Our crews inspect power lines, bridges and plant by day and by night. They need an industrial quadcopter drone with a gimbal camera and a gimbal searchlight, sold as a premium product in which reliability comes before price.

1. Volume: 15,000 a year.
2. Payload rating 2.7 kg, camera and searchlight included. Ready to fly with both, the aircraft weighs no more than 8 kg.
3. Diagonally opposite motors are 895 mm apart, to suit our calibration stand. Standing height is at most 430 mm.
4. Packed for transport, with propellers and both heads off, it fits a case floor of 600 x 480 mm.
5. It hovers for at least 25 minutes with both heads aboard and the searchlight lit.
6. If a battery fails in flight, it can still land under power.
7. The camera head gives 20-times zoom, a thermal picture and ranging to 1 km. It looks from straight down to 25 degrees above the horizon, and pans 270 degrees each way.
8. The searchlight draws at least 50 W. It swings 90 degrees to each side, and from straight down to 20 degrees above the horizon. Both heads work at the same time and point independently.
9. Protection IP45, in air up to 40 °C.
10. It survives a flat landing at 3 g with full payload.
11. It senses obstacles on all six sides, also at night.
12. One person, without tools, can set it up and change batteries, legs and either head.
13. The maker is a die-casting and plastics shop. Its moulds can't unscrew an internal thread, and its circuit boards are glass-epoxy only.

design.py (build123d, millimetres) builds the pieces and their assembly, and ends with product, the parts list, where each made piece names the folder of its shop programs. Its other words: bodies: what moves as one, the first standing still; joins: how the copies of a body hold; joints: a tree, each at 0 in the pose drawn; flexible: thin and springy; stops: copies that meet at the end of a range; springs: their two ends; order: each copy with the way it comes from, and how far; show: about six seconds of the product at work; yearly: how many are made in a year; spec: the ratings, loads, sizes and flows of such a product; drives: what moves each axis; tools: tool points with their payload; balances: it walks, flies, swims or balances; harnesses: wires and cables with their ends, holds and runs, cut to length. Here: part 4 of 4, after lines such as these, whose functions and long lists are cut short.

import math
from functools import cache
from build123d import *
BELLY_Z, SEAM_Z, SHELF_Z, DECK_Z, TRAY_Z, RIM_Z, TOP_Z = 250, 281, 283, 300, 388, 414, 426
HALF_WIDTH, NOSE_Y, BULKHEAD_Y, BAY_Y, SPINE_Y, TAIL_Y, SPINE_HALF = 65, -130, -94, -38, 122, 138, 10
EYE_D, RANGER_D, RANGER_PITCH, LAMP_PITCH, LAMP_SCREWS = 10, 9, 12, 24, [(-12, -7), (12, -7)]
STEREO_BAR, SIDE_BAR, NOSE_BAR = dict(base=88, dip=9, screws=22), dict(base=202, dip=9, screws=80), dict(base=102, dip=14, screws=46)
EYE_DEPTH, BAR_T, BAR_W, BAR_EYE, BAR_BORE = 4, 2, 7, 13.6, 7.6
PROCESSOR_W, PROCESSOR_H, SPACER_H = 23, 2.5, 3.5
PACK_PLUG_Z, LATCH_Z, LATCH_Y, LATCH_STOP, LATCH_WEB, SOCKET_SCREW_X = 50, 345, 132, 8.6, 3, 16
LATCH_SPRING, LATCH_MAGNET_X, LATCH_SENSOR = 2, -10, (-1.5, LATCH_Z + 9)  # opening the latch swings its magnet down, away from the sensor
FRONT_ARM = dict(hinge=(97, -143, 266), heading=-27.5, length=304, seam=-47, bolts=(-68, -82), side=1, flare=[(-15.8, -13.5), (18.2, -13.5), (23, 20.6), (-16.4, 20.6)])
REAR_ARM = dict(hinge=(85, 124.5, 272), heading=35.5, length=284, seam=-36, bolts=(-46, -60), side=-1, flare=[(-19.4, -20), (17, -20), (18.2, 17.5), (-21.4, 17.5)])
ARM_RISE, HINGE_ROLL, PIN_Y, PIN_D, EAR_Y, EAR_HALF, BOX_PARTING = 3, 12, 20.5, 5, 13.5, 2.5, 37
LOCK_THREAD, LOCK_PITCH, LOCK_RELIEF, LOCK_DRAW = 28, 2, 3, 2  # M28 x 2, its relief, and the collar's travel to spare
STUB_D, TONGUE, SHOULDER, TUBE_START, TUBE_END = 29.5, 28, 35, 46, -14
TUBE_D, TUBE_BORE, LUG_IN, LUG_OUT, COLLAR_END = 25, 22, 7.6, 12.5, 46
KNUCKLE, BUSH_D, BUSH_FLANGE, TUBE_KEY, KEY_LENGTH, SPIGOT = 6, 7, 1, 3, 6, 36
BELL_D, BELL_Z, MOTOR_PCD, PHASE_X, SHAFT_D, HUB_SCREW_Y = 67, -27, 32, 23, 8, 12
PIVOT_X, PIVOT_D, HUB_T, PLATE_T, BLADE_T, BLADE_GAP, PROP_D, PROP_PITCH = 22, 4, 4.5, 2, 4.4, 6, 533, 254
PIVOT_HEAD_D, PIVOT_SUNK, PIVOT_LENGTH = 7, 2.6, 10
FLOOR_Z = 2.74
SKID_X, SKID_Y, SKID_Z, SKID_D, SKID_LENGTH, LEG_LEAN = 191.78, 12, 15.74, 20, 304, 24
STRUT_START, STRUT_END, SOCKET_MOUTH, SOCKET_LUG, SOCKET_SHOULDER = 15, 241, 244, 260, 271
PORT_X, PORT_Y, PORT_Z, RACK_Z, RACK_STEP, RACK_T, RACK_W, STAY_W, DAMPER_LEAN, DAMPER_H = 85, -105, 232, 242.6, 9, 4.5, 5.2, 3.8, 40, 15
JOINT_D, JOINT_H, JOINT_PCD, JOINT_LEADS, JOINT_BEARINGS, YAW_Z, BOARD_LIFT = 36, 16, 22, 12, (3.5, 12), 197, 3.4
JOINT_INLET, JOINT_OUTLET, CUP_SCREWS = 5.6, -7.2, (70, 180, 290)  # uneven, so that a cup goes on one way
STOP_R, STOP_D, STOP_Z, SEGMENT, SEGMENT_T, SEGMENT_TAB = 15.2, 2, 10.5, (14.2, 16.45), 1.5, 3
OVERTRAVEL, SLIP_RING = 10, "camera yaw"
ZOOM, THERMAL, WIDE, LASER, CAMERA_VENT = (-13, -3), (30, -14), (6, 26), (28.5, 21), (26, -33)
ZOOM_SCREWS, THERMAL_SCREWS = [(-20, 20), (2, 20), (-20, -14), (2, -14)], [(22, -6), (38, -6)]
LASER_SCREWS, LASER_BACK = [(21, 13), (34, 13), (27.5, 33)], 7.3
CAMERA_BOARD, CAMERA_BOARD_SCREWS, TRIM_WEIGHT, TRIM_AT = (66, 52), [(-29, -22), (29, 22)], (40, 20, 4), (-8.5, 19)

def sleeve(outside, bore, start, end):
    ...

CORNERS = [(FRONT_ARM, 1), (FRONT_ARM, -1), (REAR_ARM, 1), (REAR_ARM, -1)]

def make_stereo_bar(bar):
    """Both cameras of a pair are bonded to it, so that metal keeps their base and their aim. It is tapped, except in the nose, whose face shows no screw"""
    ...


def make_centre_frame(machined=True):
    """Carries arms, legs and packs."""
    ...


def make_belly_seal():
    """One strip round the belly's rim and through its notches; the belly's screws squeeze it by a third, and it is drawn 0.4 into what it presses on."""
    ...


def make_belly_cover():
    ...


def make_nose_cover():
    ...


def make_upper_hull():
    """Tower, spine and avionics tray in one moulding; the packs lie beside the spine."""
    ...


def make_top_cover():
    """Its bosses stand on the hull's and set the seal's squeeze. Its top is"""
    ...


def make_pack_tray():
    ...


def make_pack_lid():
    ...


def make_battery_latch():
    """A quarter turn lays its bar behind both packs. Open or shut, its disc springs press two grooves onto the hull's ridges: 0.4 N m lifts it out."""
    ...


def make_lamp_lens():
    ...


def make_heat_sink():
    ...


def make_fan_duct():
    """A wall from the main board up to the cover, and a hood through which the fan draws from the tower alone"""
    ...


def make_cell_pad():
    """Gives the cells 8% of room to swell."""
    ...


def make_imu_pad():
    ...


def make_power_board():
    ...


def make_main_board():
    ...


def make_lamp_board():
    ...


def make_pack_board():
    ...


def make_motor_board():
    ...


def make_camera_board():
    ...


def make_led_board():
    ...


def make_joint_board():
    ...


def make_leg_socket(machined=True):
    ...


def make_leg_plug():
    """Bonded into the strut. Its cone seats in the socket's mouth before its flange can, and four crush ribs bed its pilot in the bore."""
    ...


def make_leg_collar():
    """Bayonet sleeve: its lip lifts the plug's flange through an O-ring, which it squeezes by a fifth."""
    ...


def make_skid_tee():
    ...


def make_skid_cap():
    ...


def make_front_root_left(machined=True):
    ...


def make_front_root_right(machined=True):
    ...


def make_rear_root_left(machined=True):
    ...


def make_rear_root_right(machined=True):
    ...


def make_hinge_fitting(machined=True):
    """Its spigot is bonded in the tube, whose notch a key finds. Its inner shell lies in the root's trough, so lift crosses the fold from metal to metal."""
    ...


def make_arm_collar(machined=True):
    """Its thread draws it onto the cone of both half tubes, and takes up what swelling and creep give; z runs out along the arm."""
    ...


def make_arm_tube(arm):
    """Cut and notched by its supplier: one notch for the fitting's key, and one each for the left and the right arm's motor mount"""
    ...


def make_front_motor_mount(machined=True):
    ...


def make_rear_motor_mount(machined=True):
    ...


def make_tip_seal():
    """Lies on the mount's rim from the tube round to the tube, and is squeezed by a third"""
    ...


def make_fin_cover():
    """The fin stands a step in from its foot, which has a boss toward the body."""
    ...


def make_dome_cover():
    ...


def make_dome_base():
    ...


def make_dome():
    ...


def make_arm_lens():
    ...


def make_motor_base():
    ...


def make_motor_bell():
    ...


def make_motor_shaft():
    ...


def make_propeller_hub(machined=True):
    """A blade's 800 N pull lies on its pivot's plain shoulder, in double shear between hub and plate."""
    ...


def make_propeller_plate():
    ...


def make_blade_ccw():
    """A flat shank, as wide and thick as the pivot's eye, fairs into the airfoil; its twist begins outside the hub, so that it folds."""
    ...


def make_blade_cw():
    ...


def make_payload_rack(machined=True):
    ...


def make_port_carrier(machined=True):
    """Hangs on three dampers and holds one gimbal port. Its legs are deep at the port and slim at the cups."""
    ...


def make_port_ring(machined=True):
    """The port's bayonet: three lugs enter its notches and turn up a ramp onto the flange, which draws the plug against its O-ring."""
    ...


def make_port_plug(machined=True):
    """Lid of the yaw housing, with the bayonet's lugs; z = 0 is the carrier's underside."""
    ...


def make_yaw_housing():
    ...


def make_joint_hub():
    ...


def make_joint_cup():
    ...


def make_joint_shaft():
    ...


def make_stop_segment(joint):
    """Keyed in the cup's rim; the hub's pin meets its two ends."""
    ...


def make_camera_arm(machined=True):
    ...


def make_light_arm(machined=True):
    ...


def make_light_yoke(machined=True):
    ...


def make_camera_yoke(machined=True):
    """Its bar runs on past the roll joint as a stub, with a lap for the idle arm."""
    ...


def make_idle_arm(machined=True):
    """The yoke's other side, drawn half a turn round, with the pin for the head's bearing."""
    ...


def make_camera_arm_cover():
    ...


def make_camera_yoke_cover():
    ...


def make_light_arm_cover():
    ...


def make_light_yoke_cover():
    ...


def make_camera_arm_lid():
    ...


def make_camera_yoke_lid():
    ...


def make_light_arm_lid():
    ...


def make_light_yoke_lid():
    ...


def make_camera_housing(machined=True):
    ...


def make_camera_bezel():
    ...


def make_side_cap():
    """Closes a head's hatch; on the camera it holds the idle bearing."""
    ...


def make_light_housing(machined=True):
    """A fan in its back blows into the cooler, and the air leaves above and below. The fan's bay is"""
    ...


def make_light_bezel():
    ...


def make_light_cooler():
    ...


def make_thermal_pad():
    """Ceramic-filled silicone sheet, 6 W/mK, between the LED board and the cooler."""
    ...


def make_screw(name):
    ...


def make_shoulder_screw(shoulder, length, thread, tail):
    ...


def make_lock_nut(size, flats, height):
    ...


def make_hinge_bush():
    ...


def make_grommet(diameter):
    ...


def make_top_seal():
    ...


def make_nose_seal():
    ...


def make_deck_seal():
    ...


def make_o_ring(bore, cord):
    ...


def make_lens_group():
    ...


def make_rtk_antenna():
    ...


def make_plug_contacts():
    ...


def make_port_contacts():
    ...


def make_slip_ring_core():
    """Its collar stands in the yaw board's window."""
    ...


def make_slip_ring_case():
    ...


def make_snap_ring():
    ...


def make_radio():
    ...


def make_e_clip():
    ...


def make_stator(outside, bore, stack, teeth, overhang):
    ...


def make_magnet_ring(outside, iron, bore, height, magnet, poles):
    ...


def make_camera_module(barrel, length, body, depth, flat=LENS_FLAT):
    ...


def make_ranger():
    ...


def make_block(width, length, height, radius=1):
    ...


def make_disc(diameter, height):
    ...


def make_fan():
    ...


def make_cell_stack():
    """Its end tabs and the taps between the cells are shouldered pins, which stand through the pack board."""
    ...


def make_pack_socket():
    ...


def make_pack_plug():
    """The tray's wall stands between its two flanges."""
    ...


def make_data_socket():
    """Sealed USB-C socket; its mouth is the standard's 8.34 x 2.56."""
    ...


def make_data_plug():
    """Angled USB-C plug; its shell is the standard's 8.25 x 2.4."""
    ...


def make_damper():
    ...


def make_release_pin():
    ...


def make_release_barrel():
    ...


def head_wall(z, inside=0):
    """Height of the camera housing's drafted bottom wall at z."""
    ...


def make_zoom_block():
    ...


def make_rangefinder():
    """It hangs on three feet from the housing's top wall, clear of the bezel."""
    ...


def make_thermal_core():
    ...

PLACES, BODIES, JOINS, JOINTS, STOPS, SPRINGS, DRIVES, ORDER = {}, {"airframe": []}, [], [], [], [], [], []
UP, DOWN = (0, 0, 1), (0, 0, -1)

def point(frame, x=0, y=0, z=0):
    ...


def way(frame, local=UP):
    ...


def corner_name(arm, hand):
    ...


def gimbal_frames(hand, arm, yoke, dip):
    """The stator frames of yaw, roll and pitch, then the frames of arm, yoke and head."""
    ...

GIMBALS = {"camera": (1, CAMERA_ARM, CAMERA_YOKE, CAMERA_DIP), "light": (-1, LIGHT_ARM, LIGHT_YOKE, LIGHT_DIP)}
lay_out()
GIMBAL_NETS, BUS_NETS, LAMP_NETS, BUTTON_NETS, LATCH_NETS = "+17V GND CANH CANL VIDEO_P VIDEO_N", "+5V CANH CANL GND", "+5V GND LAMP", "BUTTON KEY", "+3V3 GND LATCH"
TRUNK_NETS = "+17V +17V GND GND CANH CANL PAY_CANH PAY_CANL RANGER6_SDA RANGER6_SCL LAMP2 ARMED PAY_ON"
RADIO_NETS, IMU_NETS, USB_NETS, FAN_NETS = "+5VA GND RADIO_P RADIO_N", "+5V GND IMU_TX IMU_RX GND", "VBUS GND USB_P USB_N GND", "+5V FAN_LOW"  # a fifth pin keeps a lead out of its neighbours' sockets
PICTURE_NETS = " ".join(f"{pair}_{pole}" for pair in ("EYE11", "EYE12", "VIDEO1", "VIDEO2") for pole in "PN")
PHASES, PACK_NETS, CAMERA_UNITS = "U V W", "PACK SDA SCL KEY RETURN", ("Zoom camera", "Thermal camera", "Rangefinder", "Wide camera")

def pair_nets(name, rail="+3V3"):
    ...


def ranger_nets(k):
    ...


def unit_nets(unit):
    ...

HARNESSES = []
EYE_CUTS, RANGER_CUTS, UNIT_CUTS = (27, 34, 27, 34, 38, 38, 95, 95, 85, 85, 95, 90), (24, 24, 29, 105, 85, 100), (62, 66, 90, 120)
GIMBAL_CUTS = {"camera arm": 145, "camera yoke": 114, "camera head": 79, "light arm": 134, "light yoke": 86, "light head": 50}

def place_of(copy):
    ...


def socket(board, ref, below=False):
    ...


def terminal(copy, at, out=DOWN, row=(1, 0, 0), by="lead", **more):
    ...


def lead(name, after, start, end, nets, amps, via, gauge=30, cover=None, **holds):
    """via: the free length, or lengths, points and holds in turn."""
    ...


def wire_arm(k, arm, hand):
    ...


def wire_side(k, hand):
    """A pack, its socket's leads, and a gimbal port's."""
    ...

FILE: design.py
def wire_body():
    main, power = "Main board-1", "Power board-1"
    for name, low, high, nets, x in (("trunk", "J3", "J1", TRUNK_NETS, -15), ("picture trunk", "J4", "J2", PICTURE_NETS, 15)):
        lead(name, "Inertial unit-1", socket(power, low), socket(main, high), nets, 0.9, [145, point(Location(), x, -68, DECK_Z)], 26, "twisted")
    lead("inertial unit", "Inertial unit-1", terminal("Inertial unit-1", (0, 0, 14), UP), socket(main, "J4"), IMU_NETS, 0.1, 115, cover="twisted")
    lead("radio", "Inertial unit-1", terminal("Link radio-1", (0, 0, 8), UP), socket(main, "J3"), RADIO_NETS, 1, [150, point(Location(), 0, BULKHEAD_Y, 314)], 28, "twisted")
    lead("RTK receiver", "RTK receiver-1", terminal("RTK receiver-1", (0, 0, 7), UP), socket(power, "J7"), BUS_NETS, 0.3, 37, cover="twisted")
    lead("fan", "Fan-1", terminal("Fan-1", (14, 20, 2), (0, 1, 0)), socket(main, "J11"), FAN_NETS, 0.2, 30)
    for k in range(1, 13):
        lead(f"eye {k}", "@avionics", terminal(f"Vision camera-{k}", (0, 0, -EYE_DEPTH)), socket(main if k < 11 else power, f"J{20 + k}"), pair_nets(f"EYE{k}"), 0.06, EYE_CUTS[k - 1], cover="twisted")
    for k in range(1, 7):
        lead(f"ranger {k}", "@avionics", terminal(f"Infrared ranger-{k}", (0, 0, -4)), socket(main, f"J{40 + k}") if k < 6 else socket(power, "J9"), ranger_nets(k), 0.1, RANGER_CUTS[k - 1])
    for k, board in enumerate((main, power), 1):
        lead(f"lamp {k}", "@avionics", {**socket(f"Lamp board-{k}", "J1"), "keyed": "label"}, socket(board, "J8"), f"{LAMP_NETS}>LAMP{k}", 0.9, 88, 28)
    lead("pilot camera", "@avionics", terminal("Pilot camera-1", (0, 0, -16)), socket(main, "J7"), pair_nets("PILOT"), 0.2, 95, cover="twisted")
    lead("button", "@avionics", terminal("Power button-1", (0, 0, -5)), socket(main, "J9"), BUTTON_NETS, 0.01, 85)
    lead("latch sensor", "@avionics", terminal("Latch sensor-1", (0, 6, 1.5), (0, 1, 0)), socket(main, "J12"), LATCH_NETS, 0.01, 70)
    lead("service socket", "@avionics", terminal("Data socket-1", (0, 0, -6)), socket(main, "J10"), USB_NETS, 0.1, 85, cover="twisted")


def wire_gimbal(name, first):
    """One lead from each joint's board through its hollow shaft to the next board; first: the number of the pitch joint."""
    _, arm_size, yoke_size, _ = GIMBALS[name]
    yaw, roll, pitch, arm_at, yoke_at, head_at = gimbal_frames(*GIMBALS[name])
    (gauge, amps), boards = (28, 1) if name == "camera" else (24, 3.8), [f"Joint board-{first + k}" for k in range(3)]
    for k, axis in enumerate(("pitch", "roll", "yaw")):
        # The yaw motor's leads stand straight up into the board; in the pods they go round its edge
        via = 8.3 if axis == "yaw" else [27, point(place_of(boards[k]), JOINT_D / 2, 0, 0.5)]
        tails = terminal(f"Joint stator-{first + k}", (JOINT_LEADS, 0, 6.5), UP, (0, 1, 0), pitch=1.3)
        lead(f"{name} {axis} phases", boards[k], tails, socket(boards[k], "J3", axis == "yaw"), PHASES, 0.5, via)

    def through_shaft(k, stator, link, board, onward, **holds):
        top = JOINT_H + BOARD_LIFT
        via = [16, point(stator, JOINT_OUTLET / 2, 0, top + 6), "board", GIMBAL_CUTS[f"{name} {link}"], point(stator), *onward]
        potted = {"by": "glue", "on": boards[k], "at": point(stator, 1.2, 0, top + 0.5), "along": way(stator)}
        lead(f"{name} {link}", board, {**socket(boards[k], "J2"), "after": boards[k]}, socket(board, "J1"), GIMBAL_NETS, amps, via, gauge, board=potted, **holds)

    for k, link, size, stator, at in ((2, "arm", arm_size, yaw, arm_at), (1, "yoke", yoke_size, roll, yoke_at)):
        reach, drop = size["reach"], size["drop"]
        taped = {"by": "tape", "on": f"{name.title()} {link}-1", "at": point(at, reach + 3.8, -3, 30 - drop), "along": way(at)}
        onward = [point(at, 8, 0, -6), point(at, reach - size["bevel"], 0, -5), point(at, reach + 5, 0, 3 - size["leg"] - size["bevel"]), "leg", 29, point(at, reach + 9, 0, 13 - drop)]
        if size["joint"] != SLIP_RING:
            through_shaft(k, stator, link, boards[k - 1], onward, leg=taped)
            continue
        core, case = terminal("Slip ring core-1", (0, 0, JOINT_H + BOARD_LIFT + 1), UP, (0, 1, 0), pitch=0.7), terminal("Slip ring case-1", (0, 0, 6), pitch=0.7)
        lead(name + " slip ring", boards[k], socket(boards[k], "J2"), core, GIMBAL_NETS, amps, 13, gauge)
        lead(f"{name} {link}", boards[k - 1], case, socket(boards[k - 1], "J1"), GIMBAL_NETS, amps, [GIMBAL_CUTS[f"{name} {link}"], *onward], gauge, leg=taped)
    board, inside = ("Camera board-1", [(-27, 6, 3), (-24, 23, -12)]) if name == "camera" else ("LED board-1", [(-13, 0, 7)])
    through_shaft(0, pitch, "head", board, [point(head_at, *spot) for spot in inside])

def wire_up():
    for k, corner in enumerate(CORNERS, 1):
        wire_arm(k, *corner)
    for k, hand in enumerate((1, -1), 1):
        wire_side(k, hand)
    wire_body()
    for name, first in zip(GIMBALS, (1, 4)):
        wire_gimbal(name, first)
    beside = [point(place_of("Light cooler-1"), 30, y, z) for y, z in ((14, -12), (20, 4))]
    lead("light fan", "LED board-1", terminal("Fan-2", (-20, 10, 2), (-1, 0, 0), (0, 1, 0)), socket("LED board-1", "J2"), "FAN GND", 0.2, [72, *beside])
    outlets = [((9, -2, -18), (1, 0, 0), (0, 1, 0)), ((32, -16, -14),), ((*LASER, LASER_BACK),), ((0, 0, -8),)]
    for k, (unit, outlet) in enumerate(zip(CAMERA_UNITS, outlets), 2):
        lead(unit.lower(), "Camera board-1", terminal(unit + "-1", *outlet), socket("Camera board-1", f"J{k}"), unit_nets(unit), 0.6, UNIT_CUTS[k - 2], cover="twisted")


wire_up()


# Sets every copy down, as point() does with joints and leads
PLACES.update({piece: [Pos(0, 0, -FLOOR_Z) * place for place in places] for piece, places in PLACES.items()})


def copies(piece, shape):
    return [place * shape for place in PLACES[piece]]


if __name__ == "__main__":
    assembly = Compound(children=[
        *copies("Centre frame", make_centre_frame()),  # Centre frame
        *copies("Belly cover", make_belly_cover()),  # Belly cover
        *copies("Nose cover", make_nose_cover()),  # Nose cover
        *copies("Upper hull", make_upper_hull()),  # Upper hull
        *copies("Top cover", make_top_cover()),  # Top cover
        *copies("Pack tray", make_pack_tray()),  # Pack tray
        *copies("Pack lid", make_pack_lid()),  # Pack lid
        *copies("Battery latch", make_battery_latch()),  # Battery latch
        *copies("Lamp lens", make_lamp_lens()),  # Lamp lens
        *copies("Heat sink", make_heat_sink()),  # Heat sink
        *copies("Fan duct", make_fan_duct()),  # Fan duct
        *copies("Stereo bar", make_stereo_bar(STEREO_BAR)),  # Stereo bar
        *copies("Side stereo bar", make_stereo_bar(SIDE_BAR)),  # Side stereo bar
        *copies("Nose stereo bar", make_stereo_bar(NOSE_BAR)),  # Nose stereo bar
        *copies("IMU pad", make_imu_pad()),  # IMU pad
        *copies("Cell pad", make_cell_pad()),  # Cell pad
        *copies("Power board", make_power_board()),  # Power board
        *copies("Main board", make_main_board()),  # Main board
        *copies("Lamp board", make_lamp_board()),  # Lamp board
        *copies("Pack board", make_pack_board()),  # Pack board
        *copies("Motor board", make_motor_board()),  # Motor board
        *copies("Joint board", make_joint_board()),  # Joint board
        *copies("Camera board", make_camera_board()),  # Camera board
        *copies("LED board", make_led_board()),  # LED board
        *copies("Leg socket", make_leg_socket()),  # Leg socket
        *copies("Leg plug", make_leg_plug()),  # Leg plug
        *copies("Leg collar", make_leg_collar()),  # Leg collar
        *copies("Skid tee", make_skid_tee()),  # Skid tee
        *copies("Skid cap", make_skid_cap()),  # Skid cap
        *copies("Front root left", make_front_root_left()),  # Front root left
        *copies("Front root right", make_front_root_right()),  # Front root right
        *copies("Rear root left", make_rear_root_left()),  # Rear root left
        *copies("Rear root right", make_rear_root_right()),  # Rear root right
        *copies("Hinge fitting", make_hinge_fitting()),  # Hinge fitting
        *copies("Arm collar", make_arm_collar()),  # Arm collar
        *copies("Front motor mount", make_front_motor_mount()),  # Front motor mount
        *copies("Rear motor mount", make_rear_motor_mount()),  # Rear motor mount
        *copies("Fin cover", make_fin_cover()),  # Fin cover
        *copies("Dome cover", make_dome_cover()),  # Dome cover
        *copies("Dome base", make_dome_base()),  # Dome base
        *copies("Dome", make_dome()),  # Dome
        *copies("Red lens", make_arm_lens()),  # Red lens
        *copies("Green lens", make_arm_lens()),  # Green lens
        *copies("Motor base", make_motor_base()),  # Motor base
        *copies("Motor bell", make_motor_bell()),  # Motor bell
        *copies("Motor shaft", make_motor_shaft()),  # Motor shaft
        *copies("Propeller hub", make_propeller_hub()),  # Propeller hub
        *copies("Propeller plate", make_propeller_plate()),  # Propeller plate
        *copies("Blade CCW", make_blade_ccw()),  # Blade CCW
        *copies("Blade CW", make_blade_cw()),  # Blade CW
        *copies("Payload rack", make_payload_rack()),  # Payload rack
        *copies("Port carrier", make_port_carrier()),  # Port carrier
        *copies("Port ring", make_port_ring()),  # Port ring
        *copies("Port plug", make_port_plug()),  # Port plug
        *copies("Yaw housing", make_yaw_housing()),  # Yaw housing
        *copies("Joint hub", make_joint_hub()),  # Joint hub
        *copies("Joint cup", make_joint_cup()),  # Joint cup
        *copies("Joint shaft", make_joint_shaft()),  # Joint shaft
        *copies("Stop segment", make_stop_segment("camera roll")),  # Stop segment
        *copies("Short stop segment", make_stop_segment("light yaw")),  # Short stop segment
        *copies("Long stop segment", make_stop_segment("light pitch")),  # Long stop segment
        *copies("Idle arm", make_idle_arm()),  # Idle arm
        *copies("Camera arm", make_camera_arm()),  # Camera arm
        *copies("Camera arm cover", make_camera_arm_cover()),  # Camera arm cover
        *copies("Camera arm lid", make_camera_arm_lid()),  # Camera arm lid
        *copies("Camera yoke", make_camera_yoke()),  # Camera yoke
        *copies("Camera yoke cover", make_camera_yoke_cover()),  # Camera yoke cover
        *copies("Camera yoke lid", make_camera_yoke_lid()),  # Camera yoke lid
        *copies("Light arm", make_light_arm()),  # Light arm
        *copies("Light arm cover", make_light_arm_cover()),  # Light arm cover
        *copies("Light arm lid", make_light_arm_lid()),  # Light arm lid
        *copies("Light yoke", make_light_yoke()),  # Light yoke
        *copies("Light yoke cover", make_light_yoke_cover()),  # Light yoke cover
        *copies("Light yoke lid", make_light_yoke_lid()),  # Light yoke lid
        *copies("Camera housing", make_camera_housing()),  # Camera housing
        *copies("Camera bezel", make_camera_bezel()),  # Camera bezel
        *copies("Side cap", make_side_cap()),  # Side cap
        *copies("Light housing", make_light_housing()),  # Light housing
        *copies("Light bezel", make_light_bezel()),  # Light bezel
        *copies("Light cooler", make_light_cooler()),  # Light cooler
        *copies("Thermal pad", make_thermal_pad()),  # Thermal pad
        *copies("Front arm tube", make_arm_tube(FRONT_ARM)),  # Front arm tube
        *copies("Rear arm tube", make_arm_tube(REAR_ARM)),  # Rear arm tube
        *copies("Strut tube", sleeve(TUBE_D, TUBE_BORE, STRUT_START, STRUT_END)),  # Strut tube
        *copies("Skid tube", sleeve(SKID_D, SKID_D - 2, -SKID_LENGTH / 2, SKID_LENGTH / 2)),  # Skid tube
        *copies("Rotor stator", make_stator(60, 22, 10, 24, 2)),  # Rotor stator
        *copies("Rotor magnet ring", make_magnet_ring(BELL_D, 64.6, 60.6, 15, 10, 28)),  # Rotor magnet ring
        *copies("Joint stator", make_stator(28, 16, 6, 12, 0.5)),  # Joint stator
        *copies("Joint magnet ring", make_magnet_ring(32.95, 31.4, 28.6, 6.5, 6, 14)),  # Joint magnet ring
        *copies("Encoder magnet", sleeve(10, 8.04, 0, 1.5)),  # Encoder magnet
        *copies("Rotor bearing outer", sleeve(16, 11, 0, 5)),  # Rotor bearing outer
        *copies("Rotor bearing inner", sleeve(10.6, 8, 0, 5)),  # Rotor bearing inner
        *copies("Joint bearing outer", sleeve(14, 12.2, 0, 4) + sleeve(12.5, 9.9, 0.6, 3.4)),  # Joint bearing outer
        *copies("Joint bearing inner", sleeve(9.8, 8, 0, 4)),  # Joint bearing inner
        *copies("Preload washer", sleeve(10.4, 8.1, 0, 0.5)),  # Preload washer
        *copies("Shaft clip", make_e_clip()),  # Shaft clip
        *copies("Snap ring", make_snap_ring()),  # Snap ring
        *copies("Stop pin", make_disc(STOP_D, 5)),  # Stop pin
        *copies("Wave washer", sleeve(9, 4.3, 0, 0.8)),  # Wave washer
        *copies("Latch washer", sleeve(10, 5.2, 0, LATCH_SPRING)),  # Latch washer
        *copies("Latch pivot", make_shoulder_screw(PIN_D, LATCH_WEB + LATCH_SPRING, 4, 6)),  # Latch pivot
        *copies("Blade washer", sleeve(9, 4.3, 0, 0.8)),  # Blade washer
        *copies("Blade pivot", make_shoulder_screw(PIVOT_D, PIVOT_LENGTH, 3, 5)),  # Blade pivot
        *copies("Pivot nut", make_lock_nut(3, 5.5, 4)),  # Pivot nut
        *copies("Hinge pin", make_shoulder_screw(PIN_D, 2 * LUG_OUT, 4, 6)),  # Hinge pin
        *copies("Hinge nut", make_lock_nut(4, 7, 5)),  # Hinge nut
        *copies("Hinge bush", make_hinge_bush()),  # Hinge bush
        *copies("Hinge spring washer", sleeve(10, 5.2, 0, LUG_IN - KNUCKLE - BUSH_FLANGE)),  # Hinge spring washer
        *copies("Collar O-ring", make_o_ring(27, 2)),  # Collar O-ring
        *copies("Leg O-ring", make_o_ring(25, 1.5)),  # Leg O-ring
        *copies("Port O-ring", make_o_ring(34, 1.5)),  # Port O-ring
        *copies("Root grommet", make_grommet(14)),  # Root grommet
        *copies("Tip grommet", make_grommet(TUBE_BORE + 0.1)),  # Tip grommet
        *copies("Gap pad", make_block(8.5, 28, 7, 0.5)),  # Gap pad
        *copies("Top seal", make_top_seal()),  # Top seal
        *copies("Nose seal", make_nose_seal()),  # Nose seal
        *copies("Deck seal", make_deck_seal()),  # Deck seal
        *copies("Belly seal", make_belly_seal()),  # Belly seal
        *copies("Tip seal", make_tip_seal()),  # Tip seal
        *copies("Inlet mesh", make_block(44, 36, 0.3)),  # Inlet mesh
        *copies("Outlet mesh", make_block(20, 18, 0.3)),  # Outlet mesh
        *copies("Camera vent mesh", make_block(30, 13, 0.3)),  # Camera vent mesh
        *copies("Light vent mesh", make_block(58, 24, 0.3)),  # Light vent mesh
        *copies("Fan mesh", make_disc(37, 0.3)),  # Fan mesh
        *copies("Pack vent", make_disc(10, 0.3)),  # Pack vent
        *copies("Latch insert", sleeve(5, 4, -8, 0)),  # Latch insert
        *copies("Latch magnet", make_disc(8, 5)),  # Latch magnet
        *copies("Latch sensor", make_block(8, 12, 3)),  # Latch sensor
        *copies("Damper", make_damper()),  # Damper
        *copies("Cell stack", make_cell_stack()),  # Cell stack
        *copies("Pack plug", make_pack_plug()),  # Pack plug
        *copies("Pack socket", make_pack_socket()),  # Pack socket
        *copies("Vision camera", make_camera_module(EYE_D, 3.4, 13, EYE_DEPTH)),  # Vision camera
        *copies("Wide camera", make_camera_module(EYE_D, 3.8, 13, 8)),  # Wide camera
        *copies("Pilot camera", make_camera_module(21, 2.5, 24, 16)),  # Pilot camera
        *copies("Infrared ranger", make_ranger()),  # Infrared ranger
        *copies("Zoom camera", make_zoom_block()),  # Zoom camera
        *copies("Thermal camera", make_thermal_core()),  # Thermal camera
        *copies("Rangefinder", make_rangefinder()),  # Rangefinder
        *copies("Trim weight", make_block(*TRIM_WEIGHT)),  # Trim weight
        *copies("Zoom window", make_disc(46, 1.5)),  # Zoom window
        *copies("Laser window", make_block(28, 21, 1.5, 2)),  # Laser window
        *copies("Lens group", make_lens_group()),  # Lens group
        *copies("Inertial unit", make_block(22, 18, 14, 3)),  # Inertial unit
        *copies("Link radio", make_radio()),  # Link radio
        *copies("RTK receiver", make_block(34, 40, 7, 2)),  # RTK receiver
        *copies("Link antenna", make_block(52, 17, 0.8, 1)),  # Link antenna
        *copies("RTK antenna", make_rtk_antenna()),  # RTK antenna
        *copies("Vision processor", make_block(PROCESSOR_W, PROCESSOR_W, PROCESSOR_H, 0.5)),  # Vision processor
        *copies("Fan", make_fan()),  # Fan
        *copies("Power button", make_camera_module(10, 3, 13, 5, 0)),  # Power button
        *copies("Data socket", make_data_socket()),  # Data socket
        *copies("Data plug", make_data_plug()),  # Data plug
        *copies("Port contacts", make_port_contacts()),  # Port contacts
        *copies("Plug contacts", make_plug_contacts()),  # Plug contacts
        *copies("Slip ring core", make_slip_ring_core()),  # Slip ring core
        *copies("Slip ring case", make_slip_ring_case()),  # Slip ring case
        *copies("Release pin", make_release_pin()),  # Release pin
        *copies("Release barrel", make_release_barrel()),  # Release barrel
        *copies("Board screw", make_screw("TAPPING 2.2x6.5")),  # Board screw
        *copies("Cover screw", make_screw("TAPPING 2.9x9.5")),  # Cover screw
        *copies("Pan screw M2x5", make_screw("ISO7045 M2x5")),  # Pan screw M2x5
        *copies("Pan screw M2x8", make_screw("ISO7045 M2x8")),  # Pan screw M2x8
        *copies("Cap screw M2x5", make_screw("ISO4762 M2x5")),  # Cap screw M2x5
        *copies("Cap screw M2x8", make_screw("ISO4762 M2x8")),  # Cap screw M2x8
        *copies("Cap screw M2x10", make_screw("ISO4762 M2x10")),  # Cap screw M2x10
        *copies("Cap screw M2x16", make_screw("ISO4762 M2x16")),  # Cap screw M2x16
        *copies("Cap screw M2.5x16", make_screw("ISO4762 M2.5x16")),  # Cap screw M2.5x16
        *copies("Cap screw M3x10", make_screw("ISO4762 M3x10")),  # Cap screw M3x10
        *copies("Cap screw M3x12", make_screw("ISO4762 M3x12")),  # Cap screw M3x12
        *copies("Cap screw M3x16", make_screw("ISO4762 M3x16")),  # Cap screw M3x16
        *copies("Button screw M2.5x6", make_screw("ISO7380 M2.5x6")),  # Button screw M2.5x6
        *copies("Button screw M2.5x8", make_screw("ISO7380 M2.5x8")),  # Button screw M2.5x8
        *copies("Button screw M3x6", make_screw("ISO7380 M3x6")),  # Button screw M3x6
        *copies("Button screw M3x8", make_screw("ISO7380 M3x8")),  # Button screw M3x8
        *copies("Button screw M3x10", make_screw("ISO7380 M3x10")),  # Button screw M3x10
        *copies("Sink spacer", sleeve(5, 2.7, 0, SPACER_H)),  # Sink spacer
    ])


def thread(male, d, pitch, start, end):
    return {"male": male, "d": d, "pitch": pitch, "from": start, "to": end}


def rotors(turns):
    return {corner_name(*corner) + " rotor": 360 * turns for corner in CORNERS}


GREY, BLACK, PAINT, ANODISED = "#4d4e53 plastic", "#2e2e31 plastic", "#494a4f paint", "#26272b anodised"

product = {
    "name": "Folding inspection quadcopter with gimbal camera and searchlight",
    "yearly": 15000,
    "pieces": {
        "Centre frame": {"folder": "centre_frame", "material": "magnesium AZ91D", "finish": PAINT},
        "Belly cover": {"folder": "belly_cover", "material": "PC-ABS", "finish": GREY},
        "Nose cover": {"folder": "nose_cover", "material": "PC-ABS", "finish": GREY},
        "Upper hull": {"folder": "upper_hull", "material": "PA6-GF30", "finish": GREY},
        "Top cover": {"folder": "top_cover", "material": "PC-ABS", "finish": GREY},
        "Pack tray": {"folder": "pack_tray", "material": "PC-ABS V0", "finish": GREY},
        "Pack lid": {"folder": "pack_lid", "material": "PC-ABS V0", "finish": GREY},
        "Battery latch": {"folder": "battery_latch", "material": "PA6-GF30", "finish": BLACK},
        "Lamp lens": {"folder": "lamp_lens", "material": "PC", "finish": "clear"},
        "Heat sink": {"folder": "heat_sink", "material": "aluminium 6063-T6", "finish": ANODISED},
        "Fan duct": {"folder": "fan_duct", "material": "PC-ABS", "finish": BLACK},
        "Stereo bar": {"folder": "stereo_bar", "material": "aluminium 5052-H32", "finish": ANODISED},
        "Side stereo bar": {"folder": "side_stereo_bar", "material": "aluminium 5052-H32", "finish": ANODISED},
        "Nose stereo bar": {"folder": "nose_stereo_bar", "material": "aluminium 5052-H32", "finish": ANODISED},
        "IMU pad": {"folder": "imu_pad", "material": "foam", "finish": "black foam"},
        "Cell pad": {"folder": "cell_pad", "material": "foam", "finish": "black foam"},
        "Power board": {"folder": "power_board", "material": "FR4", "finish": "green plastic"},
        "Main board": {"folder": "main_board", "material": "FR4", "finish": "green plastic"},
        "Lamp board": {"folder": "lamp_board", "material": "FR4", "finish": "green plastic"},
        "Pack board": {"folder": "pack_board", "material": "FR4", "finish": "green plastic"},
        "Motor board": {"folder": "motor_board", "material": "FR4", "finish": "green plastic"},
        "Joint board": {"folder": "joint_board", "material": "FR4", "finish": "green plastic"},
        "Camera board": {"folder": "camera_board", "material": "FR4", "finish": "green plastic"},
        "LED board": {"folder": "led_board", "material": "FR4", "finish": "white plastic"},
        "Leg socket": {"folder": "leg_socket", "material": "magnesium AZ91D", "finish": PAINT},
        "Leg plug": {"folder": "leg_plug", "material": "PA6-GF30", "finish": BLACK},
        "Leg collar": {"folder": "leg_collar", "material": "PA6-GF30", "finish": BLACK},
        "Skid tee": {"folder": "skid_tee", "material": "PA6-GF30", "finish": BLACK},
        "Skid cap": {"folder": "skid_cap", "material": "rubber EPDM", "finish": "#3a3a3c rubber"},
        "Front root left": {"folder": "front_root_left", "material": "magnesium AZ91D", "finish": PAINT},
        "Front root right": {"folder": "front_root_right", "material": "magnesium AZ91D", "finish": PAINT},
        "Rear root left": {"folder": "rear_root_left", "material": "magnesium AZ91D", "finish": PAINT},
        "Rear root right": {"folder": "rear_root_right", "material": "magnesium AZ91D", "finish": PAINT},
        "Hinge fitting": {"folder": "hinge_fitting", "material": "magnesium AZ91D", "finish": PAINT, "threads": [thread(True, LOCK_THREAD, LOCK_PITCH, (SHOULDER + LOCK_RELIEF, 0, 0), (TUBE_START, 0, 0))]},
        "Arm collar": {"folder": "arm_collar", "material": "PA6-GF30", "finish": BLACK, "threads": [thread(False, LOCK_THREAD, LOCK_PITCH, (0, 0, SHOULDER + LOCK_DRAW), (0, 0, TUBE_START))]},
        "Front motor mount": {"folder": "front_motor_mount", "material": "magnesium AZ91D", "finish": PAINT},
        "Rear motor mount": {"folder": "rear_motor_mount", "material": "magnesium AZ91D", "finish": PAINT},
        "Fin cover": {"folder": "fin_cover", "material": "PC-ABS", "finish": GREY},
        "Dome cover": {"folder": "dome_cover", "material": "PC-ABS", "finish": GREY},
        "Dome base": {"folder": "dome_base", "material": "PC-ABS", "finish": GREY},
        "Dome": {"folder": "dome", "material": "PC-ABS", "finish": GREY},
        "Red lens": {"folder": "arm_lens", "material": "PC", "finish": "#f0525a plastic"},
        "Green lens": {"folder": "arm_lens", "material": "PC", "finish": "#7fc79a plastic"},
        "Motor base": {"folder": "motor_base", "material": "aluminium 6061-T6", "finish": ANODISED},
        "Motor bell": {"folder": "motor_bell", "material": "aluminium 6061-T6", "finish": ANODISED},
        "Motor shaft": {"folder": "motor_shaft", "material": "stainless steel 420", "finish": "stainless steel"},
        "Propeller hub": {"folder": "propeller_hub", "material": "aluminium A380", "finish": "#202022 paint"},
        "Propeller plate": {"folder": "propeller_plate", "material": "aluminium 5052-H32", "finish": ANODISED},
        "Blade CCW": {"folder": "blade_ccw", "material": "PA6-GF30", "finish": "#202022 plastic"},
        "Blade CW": {"folder": "blade_cw", "material": "PA6-GF30", "finish": "#202022 plastic"},
        "Payload rack": {"folder": "payload_rack", "material": "magnesium AZ91D", "finish": "#2c2c2f paint"},
        "Port carrier": {"folder": "port_carrier", "material": "magnesium AZ91D", "finish": "#2c2c2f paint"},
        "Port ring": {"folder": "port_ring", "material": "aluminium A380", "finish": PAINT},
        "Port plug": {"folder": "port_plug", "material": "aluminium A380", "finish": PAINT},
        "Yaw housing": {"folder": "yaw_housing", "material": "aluminium A380", "finish": PAINT},
        "Joint hub": {"folder": "joint_hub", "material": "aluminium 6061-T6", "finish": ANODISED},
        "Joint cup": {"folder": "joint_cup", "material": "aluminium 6061-T6", "finish": ANODISED},
        "Joint shaft": {"folder": "joint_shaft", "material": "stainless steel 303", "finish": "stainless steel"},
        "Stop segment": {"folder": "stop_segment", "material": "stainless steel 304", "finish": "stainless steel"},
        "Short stop segment": {"folder": "short_stop_segment", "material": "stainless steel 304", "finish": "stainless steel"},
        "Long stop segment": {"folder": "long_stop_segment", "material": "stainless steel 304", "finish": "stainless steel"},
        "Idle arm": {"folder": "idle_arm", "material": "aluminium A380", "finish": PAINT},
        "Camera arm": {"folder": "camera_arm", "material": "aluminium A380", "finish": PAINT},
        "Camera arm cover": {"folder": "camera_arm_cover", "material": "PC-ABS", "finish": GREY},
        "Camera arm lid": {"folder": "camera_arm_lid", "material": "PC-ABS", "finish": GREY},
        "Camera yoke": {"folder": "camera_yoke", "material": "aluminium A380", "finish": PAINT},
        "Camera yoke cover": {"folder": "camera_yoke_cover", "material": "PC-ABS", "finish": GREY},
        "Camera yoke lid": {"folder": "camera_yoke_lid", "material": "PC-ABS", "finish": GREY},
        "Light arm": {"folder": "light_arm", "material": "aluminium A380", "finish": PAINT},
        "Light arm cover": {"folder": "light_arm_cover", "material": "PC-ABS", "finish": GREY},
        "Light arm lid": {"folder": "light_arm_lid", "material": "PC-ABS", "finish": GREY},
        "Light yoke": {"folder": "light_yoke", "material": "aluminium A380", "finish": PAINT},
        "Light yoke cover": {"folder": "light_yoke_cover", "material": "PC-ABS", "finish": GREY},
        "Light yoke lid": {"folder": "light_yoke_lid", "material": "PC-ABS", "finish": GREY},
        "Camera housing": {"folder": "camera_housing", "material": "aluminium A380", "finish": PAINT},
        "Camera bezel": {"folder": "camera_bezel", "material": "aluminium A380", "finish": PAINT},
        "Side cap": {"folder": "side_cap", "material": "PA6-GF30", "finish": GREY},
        "Light housing": {"folder": "light_housing", "material": "aluminium A380", "finish": "#3c3d42 paint"},
        "Light bezel": {"folder": "light_bezel", "material": "aluminium A380", "finish": "#8a8c92 paint"},
        "Light cooler": {"folder": "light_cooler", "material": "aluminium 6063-T6", "finish": ANODISED},
        "Thermal pad": {"folder": "thermal_pad", "material": "silicone", "finish": "#7f93a8 rubber"},
        "Front arm tube": {"bought": "roll-wrapped carbon fibre tube 25 x 22 x 244, ends notched", "finish": "#2e2e31 plastic", "material": "carbon fibre", "grams": 42},
        "Rear arm tube": {"bought": "roll-wrapped carbon fibre tube 25 x 22 x 224, ends notched", "finish": "#2e2e31 plastic", "material": "carbon fibre", "grams": 38},
        "Strut tube": {"bought": "roll-wrapped carbon fibre tube 25 x 22 x 226", "finish": "#2e2e31 plastic", "material": "carbon fibre", "grams": 39.5},
        "Skid tube": {"bought": "roll-wrapped carbon fibre tube 20 x 18 x 304", "finish": "#2e2e31 plastic", "material": "carbon fibre", "grams": 28},
        "Rotor stator": {"bought": "frameless outrunner motor 6010, 24N28P, 130 rpm/V, 48 V 440 W continuous, 850 W peak", "finish": "copper", "grams": 124},
        "Rotor magnet ring": {"bought": "frameless outrunner motor 6010, 24N28P, 130 rpm/V, 48 V 440 W continuous, 850 W peak", "finish": "#33363e paint", "grams": 48},
        "Joint stator": {"bought": "frameless gimbal motor 2806, 12N14P, 17 V 8 W", "finish": "copper", "grams": 17},
        "Joint magnet ring": {"bought": "frameless gimbal motor 2806, 12N14P, 17 V 8 W", "finish": "steel", "grams": 8},
        "Encoder magnet": {"bought": "encoder ring magnet 10 x 8 x 1.5, diametral", "finish": "chrome", "grams": 0.3},
        "Rotor bearing outer": {"bought": "BEARING 688"},
        "Rotor bearing inner": {"bought": "BEARING 688"},
        "Joint bearing outer": {"bought": "sealed stainless ball bearing SMR148-2RS 8 x 14 x 4", "finish": "stainless steel", "material": "stainless steel 440C", "grams": 1.5},
        "Joint bearing inner": {"bought": "sealed stainless ball bearing SMR148-2RS 8 x 14 x 4", "finish": "stainless steel", "material": "stainless steel 440C", "grams": 0.7},
        "Preload washer": {"bought": "bearing preload wave washer 8 x 10.4", "finish": "stainless steel", "material": "stainless spring steel 301", "grams": 0.1},
        "Shaft clip": {"bought": "DIN6799 6"},
        "Snap ring": {"bought": "flat-wire snap ring for an 8 mm shaft, 7.5 x 9.9 x 0.6", "finish": "blackened steel", "material": "spring steel", "grams": 0.15, "flexible": True},
        "Stop pin": {"bought": "ISO2338 2x5"},
        "Wave washer": {"bought": "wave spring washer 4.3 x 9, free 1.5, 25 N at 0.8 high", "finish": "stainless steel", "material": "stainless spring steel 301", "grams": 0.1},
        "Latch washer": {"bought": "disc spring washer stack, five DIN 2093 C10 in series, 10 x 5.2, free 2.75, 48 N at 2 high", "finish": "stainless steel", "material": "stainless spring steel 301", "grams": 0.55},
        "Latch pivot": {"bought": "shoulder screw 5 x 5, M4, stainless, with locking patch", "finish": "blackened steel", "material": "stainless steel 304", "grams": 2.35, "threads": [thread(True, 4, 0.7, (0, 0, -5), (0, 0, -11))]},
        "Blade washer": {"bought": "NYLON M4"},
        "Blade pivot": {"bought": "shoulder screw 4 x 10, M3, stainless", "finish": "blackened steel", "material": "stainless steel 304", "grams": 1.9, "threads": [thread(True, 3, 0.5, (0, 0, -10), (0, 0, -15))]},
        "Pivot nut": {"bought": "ISO10511 M3", "finish": "blackened steel"},
        "Hinge pin": {"bought": "shoulder screw 5 x 25, M4, stainless", "finish": "stainless steel", "material": "stainless steel 304", "grams": 5.6, "threads": [thread(True, 4, 0.7, (0, 0, -25), (0, 0, -31))]},
        "Hinge nut": {"bought": "ISO10511 M4", "finish": "blackened steel"},
        "Hinge bush": {"bought": "flanged sintered bronze bush 5 x 7 x 6", "finish": "brass", "material": "sintered bronze", "grams": 1.1},
        "Hinge spring washer": {"bought": "disc spring washer DIN 2093 A10, 10 x 5.2 x 0.5, free 0.75, 265 N at 0.6 high", "finish": "stainless steel", "material": "stainless spring steel 301", "grams": 0.2},
        "Collar O-ring": {"bought": "ORING 27x2", "finish": "#8c1c28 rubber"},
        "Leg O-ring": {"bought": "ORING 25x1.5"},
        "Port O-ring": {"bought": "ORING 34x1.5"},
        "Root grommet": {"bought": "split cable grommet 14 x 6 x 6", "finish": "black rubber", "material": "rubber EPDM", "grams": 1},
        "Tip grommet": {"bought": "split cable grommet 22 x 6 x 6", "finish": "black rubber", "material": "rubber EPDM", "grams": 2.4},
        "Gap pad": {"bought": "self-adhesive silicone thermal gap pad 8.5 x 28 x 7", "finish": "#7f93a8 rubber", "material": "silicone rubber", "grams": 4},
        "Top seal": {"bought": "self-adhesive closed-cell EPDM foam sealing strip 1.8 x 1.5 x 580", "finish": "black foam", "material": "EPDM foam", "grams": 0.3},
        "Nose seal": {"bought": "self-adhesive closed-cell EPDM foam sealing strip 1.8 x 1.5 x 400", "finish": "black foam", "material": "EPDM foam", "grams": 0.2},
        "Deck seal": {"bought": "self-adhesive closed-cell EPDM foam sealing strip 1.8 x 0.9 x 120", "finish": "black foam", "material": "EPDM foam", "grams": 0.1},
        "Belly seal": {"bought": "self-adhesive closed-cell EPDM foam sealing strip 1.8 x 1.5 x 1000", "finish": "black foam", "material": "EPDM foam", "grams": 0.5},
        "Tip seal": {"bought": "self-adhesive closed-cell EPDM foam sealing strip 1.4 x 0.9 x 180", "finish": "black foam", "material": "EPDM foam", "grams": 0.1},
        "Inlet mesh": {"bought": "water-repellent air filter mesh 44 x 36, adhesive rim", "finish": "black plastic", "grams": 0.2},
        "Outlet mesh": {"bought": "water-repellent air filter mesh 20 x 18, adhesive rim", "finish": "black plastic", "grams": 0.2},
        "Camera vent mesh": {"bought": "water-repellent air filter mesh 30 x 13, adhesive rim", "finish": "black plastic", "grams": 0.2},
        "Light vent mesh": {"bought": "water-repellent air filter mesh 58 x 24, adhesive rim", "finish": "black plastic", "grams": 0.2},
        "Fan mesh": {"bought": "water-repellent air filter mesh 37 mm round, adhesive rim", "finish": "black plastic", "grams": 0.2},
        "Pack vent": {"bought": "self-adhesive PTFE vent membrane 10 mm", "finish": "black plastic", "grams": 0.1},
        "Latch insert": {"bought": "INSERT M4x8"},
        "Latch magnet": {"bought": "MAGNET 8x5"},
        "Latch sensor": {"bought": "potted Hall switch with leads, 1.5 mT, 3.3 V 0.01 W", "finish": "black plastic", "grams": 1},
        "Damper": {"bought": "silicone ball vibration mount 13 x 15, M3 inserts at both ends", "finish": "#2a2a2c rubber", "grams": 2.5, "threads": [thread(False, 3, 0.5, (0, 0, 0), (0, 0, 5.5)), thread(False, 3, 0.5, (0, 0, DAMPER_H), (0, 0, DAMPER_H - 5.5))]},
        "Cell stack": {"bought": "lithium polymer cell stack 12S, 46.2 V 4750 mAh 219 Wh, with solder tabs", "finish": "aluminium", "grams": 972},
        "Pack plug": {"bought": "battery blade receptacle 6-way, 60 V 60 A", "finish": "black plastic", "grams": 7},
        "Pack socket": {"bought": "battery blade connector 6-way, 60 V 60 A", "finish": "black plastic", "grams": 11, "threads": [thread(False, 2.5, 0.45, (x, 0, 0), (x, 0, -6)) for x in (-SOCKET_SCREW_X, SOCKET_SCREW_X)]},
        "Vision camera": {"bought": "global-shutter camera module, sealed lens, 3.3 V 0.2 W", "finish": "#0c0e14 plastic", "grams": 3},
        "Wide camera": {"bought": "wide camera module 12 MP, 3.3 V 0.4 W", "finish": "#0c0e14 plastic", "grams": 5},
        "Pilot camera": {"bought": "FPV camera module 145 degrees, 3.3 V 0.6 W", "finish": "#1c2a40 plastic", "grams": 14},
        "Infrared ranger": {"bought": "infrared time-of-flight ranger 8 m, 3.3 V 0.3 W", "finish": "#1e1210 plastic", "grams": 3},
        "Zoom camera": {"bought": "zoom camera block 20 MP 23x, 5 V 3 W", "finish": "#10141c plastic", "grams": 165, "threads": [thread(False, 2, 0.4, (x, head_wall(z - 2.5, 1.5), z), (x, head_wall(z - 2.5, 6.5), z)) for x, z in ZOOM_SCREWS]},
        "Thermal camera": {"bought": "thermal camera core 640 x 512 with germanium lens, 5 V 1.5 W", "finish": "#14161a plastic", "grams": 60, "threads": [thread(False, 2, 0.4, (x, head_wall(z - 2.5, 1.5), z), (x, head_wall(z - 2.5, 6.5), z)) for x, z in THERMAL_SCREWS]},

        "Rangefinder": {"bought": "laser rangefinder module 1200 m, 5 V 1 W", "finish": "black plastic", "grams": 30, "threads": [thread(False, 2, 0.4, (x, -head_wall(z - 2.5, 1.5), z), (x, -head_wall(z - 2.5, 6.5), z)) for x, z in LASER_SCREWS]},
        "Trim weight": {"bought": "self-adhesive steel balancing weight 25 g, 40 x 20 x 4", "finish": "steel", "grams": 25},
        "Zoom window": {"bought": "coated glass window 46 x 1.5", "finish": "#182c44 glass", "material": "glass", "grams": 6},
        "Laser window": {"bought": "infrared filter glass 28 x 21 x 1.5", "finish": "#b4d4fa plastic", "material": "glass", "grams": 2},
        "Lens group": {"bought": "collimator lens group 31 mm, 15 degrees", "finish": "#e8eefc plastic", "material": "glass", "grams": 24},
        "Inertial unit": {"bought": "dual IMU, barometer and compass module on a weighted carrier, 5 V 0.5 W", "finish": "aluminium", "grams": 32},
        "Link radio": {"bought": "shielded 2.4 and 5.8 GHz radio module, 5 V 5 W", "finish": "aluminium", "grams": 28},
        "RTK receiver": {"bought": "shielded dual-antenna RTK receiver module, 5 V 1.5 W", "finish": "aluminium", "grams": 22},
        "Link antenna": {"bought": "printed dipole antenna 2.4 and 5.8 GHz", "finish": "green plastic", "grams": 2},
        "RTK antenna": {"bought": "quadrifilar helix GNSS antenna", "finish": "copper", "grams": 14},
        "Vision processor": {"bought": "vision processor, system in package with DRAM and regulators, BGA 23 x 23, 8 W", "finish": "black plastic", "grams": 4},
        "Fan": {"bought": "fan 40 x 40 x 10, 5 V 1 W", "finish": "black plastic", "grams": 14},
        "Power button": {"bought": "sealed push switch 10 mm, 60 V 50 mA", "finish": "black plastic", "grams": 2},
        "Data socket": {"bought": "sealed USB-C panel socket, 24 V 5 A", "finish": "black plastic", "grams": 2},
        "Data plug": {"bought": "angled USB-C plug, 24 V 5 A", "finish": "black plastic", "grams": 3},
        "Port contacts": {"bought": "spring-pin connector socket 6-way, 18 mm, 24 V 5 A", "finish": "black plastic", "grams": 4},
        "Plug contacts": {"bought": "spring-pin connector plug 6-way on a pin header, 24 V 5 A", "finish": "gold", "grams": 1.5},
        "Slip ring core": {"bought": "micro capsule slip ring 6-way, 5.9 x 14.4, 48 V 1.5 A, with one HD video pair", "finish": "black plastic", "grams": 0.6},
        "Slip ring case": {"bought": "micro capsule slip ring 6-way, 5.9 x 14.4, 48 V 1.5 A, with one HD video pair", "finish": "black plastic", "grams": 0.9},
        "Release pin": {"bought": "spring index plunger M3, with thread-locking patch", "finish": "blackened steel", "grams": 0.7},
        "Release barrel": {"bought": "spring index plunger M3, with thread-locking patch", "finish": "blackened steel", "grams": 0.22, "threads": [thread(True, 3, 0.5, (0, 0, 0), (0, 0, -4))]},
        "Board screw": {"bought": "TAPPING 2.2x6.5", "finish": "blackened steel"},
        "Cover screw": {"bought": "TAPPING 2.9x9.5", "finish": "blackened steel"},
        "Pan screw M2x5": {"bought": "ISO7045 M2x5", "finish": "blackened steel"},
        "Pan screw M2x8": {"bought": "ISO7045 M2x8", "finish": "blackened steel"},
        "Cap screw M2x5": {"bought": "ISO4762 M2x5", "finish": "blackened steel"},
        "Cap screw M2x8": {"bought": "ISO4762 M2x8", "finish": "blackened steel"},
        "Cap screw M2x10": {"bought": "ISO4762 M2x10", "finish": "blackened steel"},
        "Cap screw M2x16": {"bought": "ISO4762 M2x16", "finish": "blackened steel"},
        "Cap screw M2.5x16": {"bought": "ISO4762 M2.5x16", "finish": "blackened steel"},
        "Cap screw M3x10": {"bought": "ISO4762 M3x10", "finish": "blackened steel"},
        "Cap screw M3x12": {"bought": "ISO4762 M3x12", "finish": "blackened steel"},
        "Cap screw M3x16": {"bought": "ISO4762 M3x16", "finish": "blackened steel"},
        "Button screw M2.5x6": {"bought": "ISO7380 M2.5x6", "finish": "blackened steel"},
        "Button screw M2.5x8": {"bought": "ISO7380 M2.5x8", "finish": "blackened steel"},
        "Button screw M3x6": {"bought": "ISO7380 M3x6", "finish": "blackened steel"},
        "Button screw M3x8": {"bought": "ISO7380 M3x8", "finish": "blackened steel"},
        "Button screw M3x10": {"bought": "ISO7380 M3x10", "finish": "blackened steel"},
        "Sink spacer": {"bought": "nylon spacer 5 x 2.7 x 3.5", "finish": "white plastic", "material": "PA6", "grams": 0.1},
    },
    "bodies": BODIES,
    "joins": JOINS,
    "joints": JOINTS,
    "stops": STOPS,
    "springs": SPRINGS,
    "drives": DRIVES,
    "order": ORDER,
    "harnesses": HARNESSES,
    "balances": True,
    "tools": [{"on": "Centre frame-1", "at": point(Location(), 0, 0, BELLY_Z), "payload_kg": 2.7}],
    # The motors drain, and the gimbal joints have only a narrow gap
    "spec": {"grams": 8000, "volts": 46.2, "ip": 45, "size": [None, None, 430],
             "loads": [{"on": f"Motor base-{k}", "newtons": 50, "way": [0, 0, 1]} for k in (1, 3)]},
    "show": [
        {"move": rotors(2), "seconds": 1, "steady": True},
        {"move": {**rotors(6), "camera pitch": -70, "light pitch": -70}, "light": True, "seconds": 1.5, "steady": True},
        {"move": {**rotors(10), "camera yaw": 60, "light yaw": 60, "camera pitch": -30, "light pitch": -35, "camera roll": 15, "light roll": 15}, "seconds": 1.5, "steady": True},
        {"move": {**rotors(14), "camera yaw": -60, "light yaw": -60, "camera roll": -15, "light roll": -15}, "seconds": 1.5, "steady": True},
        {"move": {**rotors(17), **{f"{name} {axis}": 0 for name in GIMBALS for axis in ("yaw", "roll", "pitch")}}, "seconds": 1, "steady": True},
    ],
}
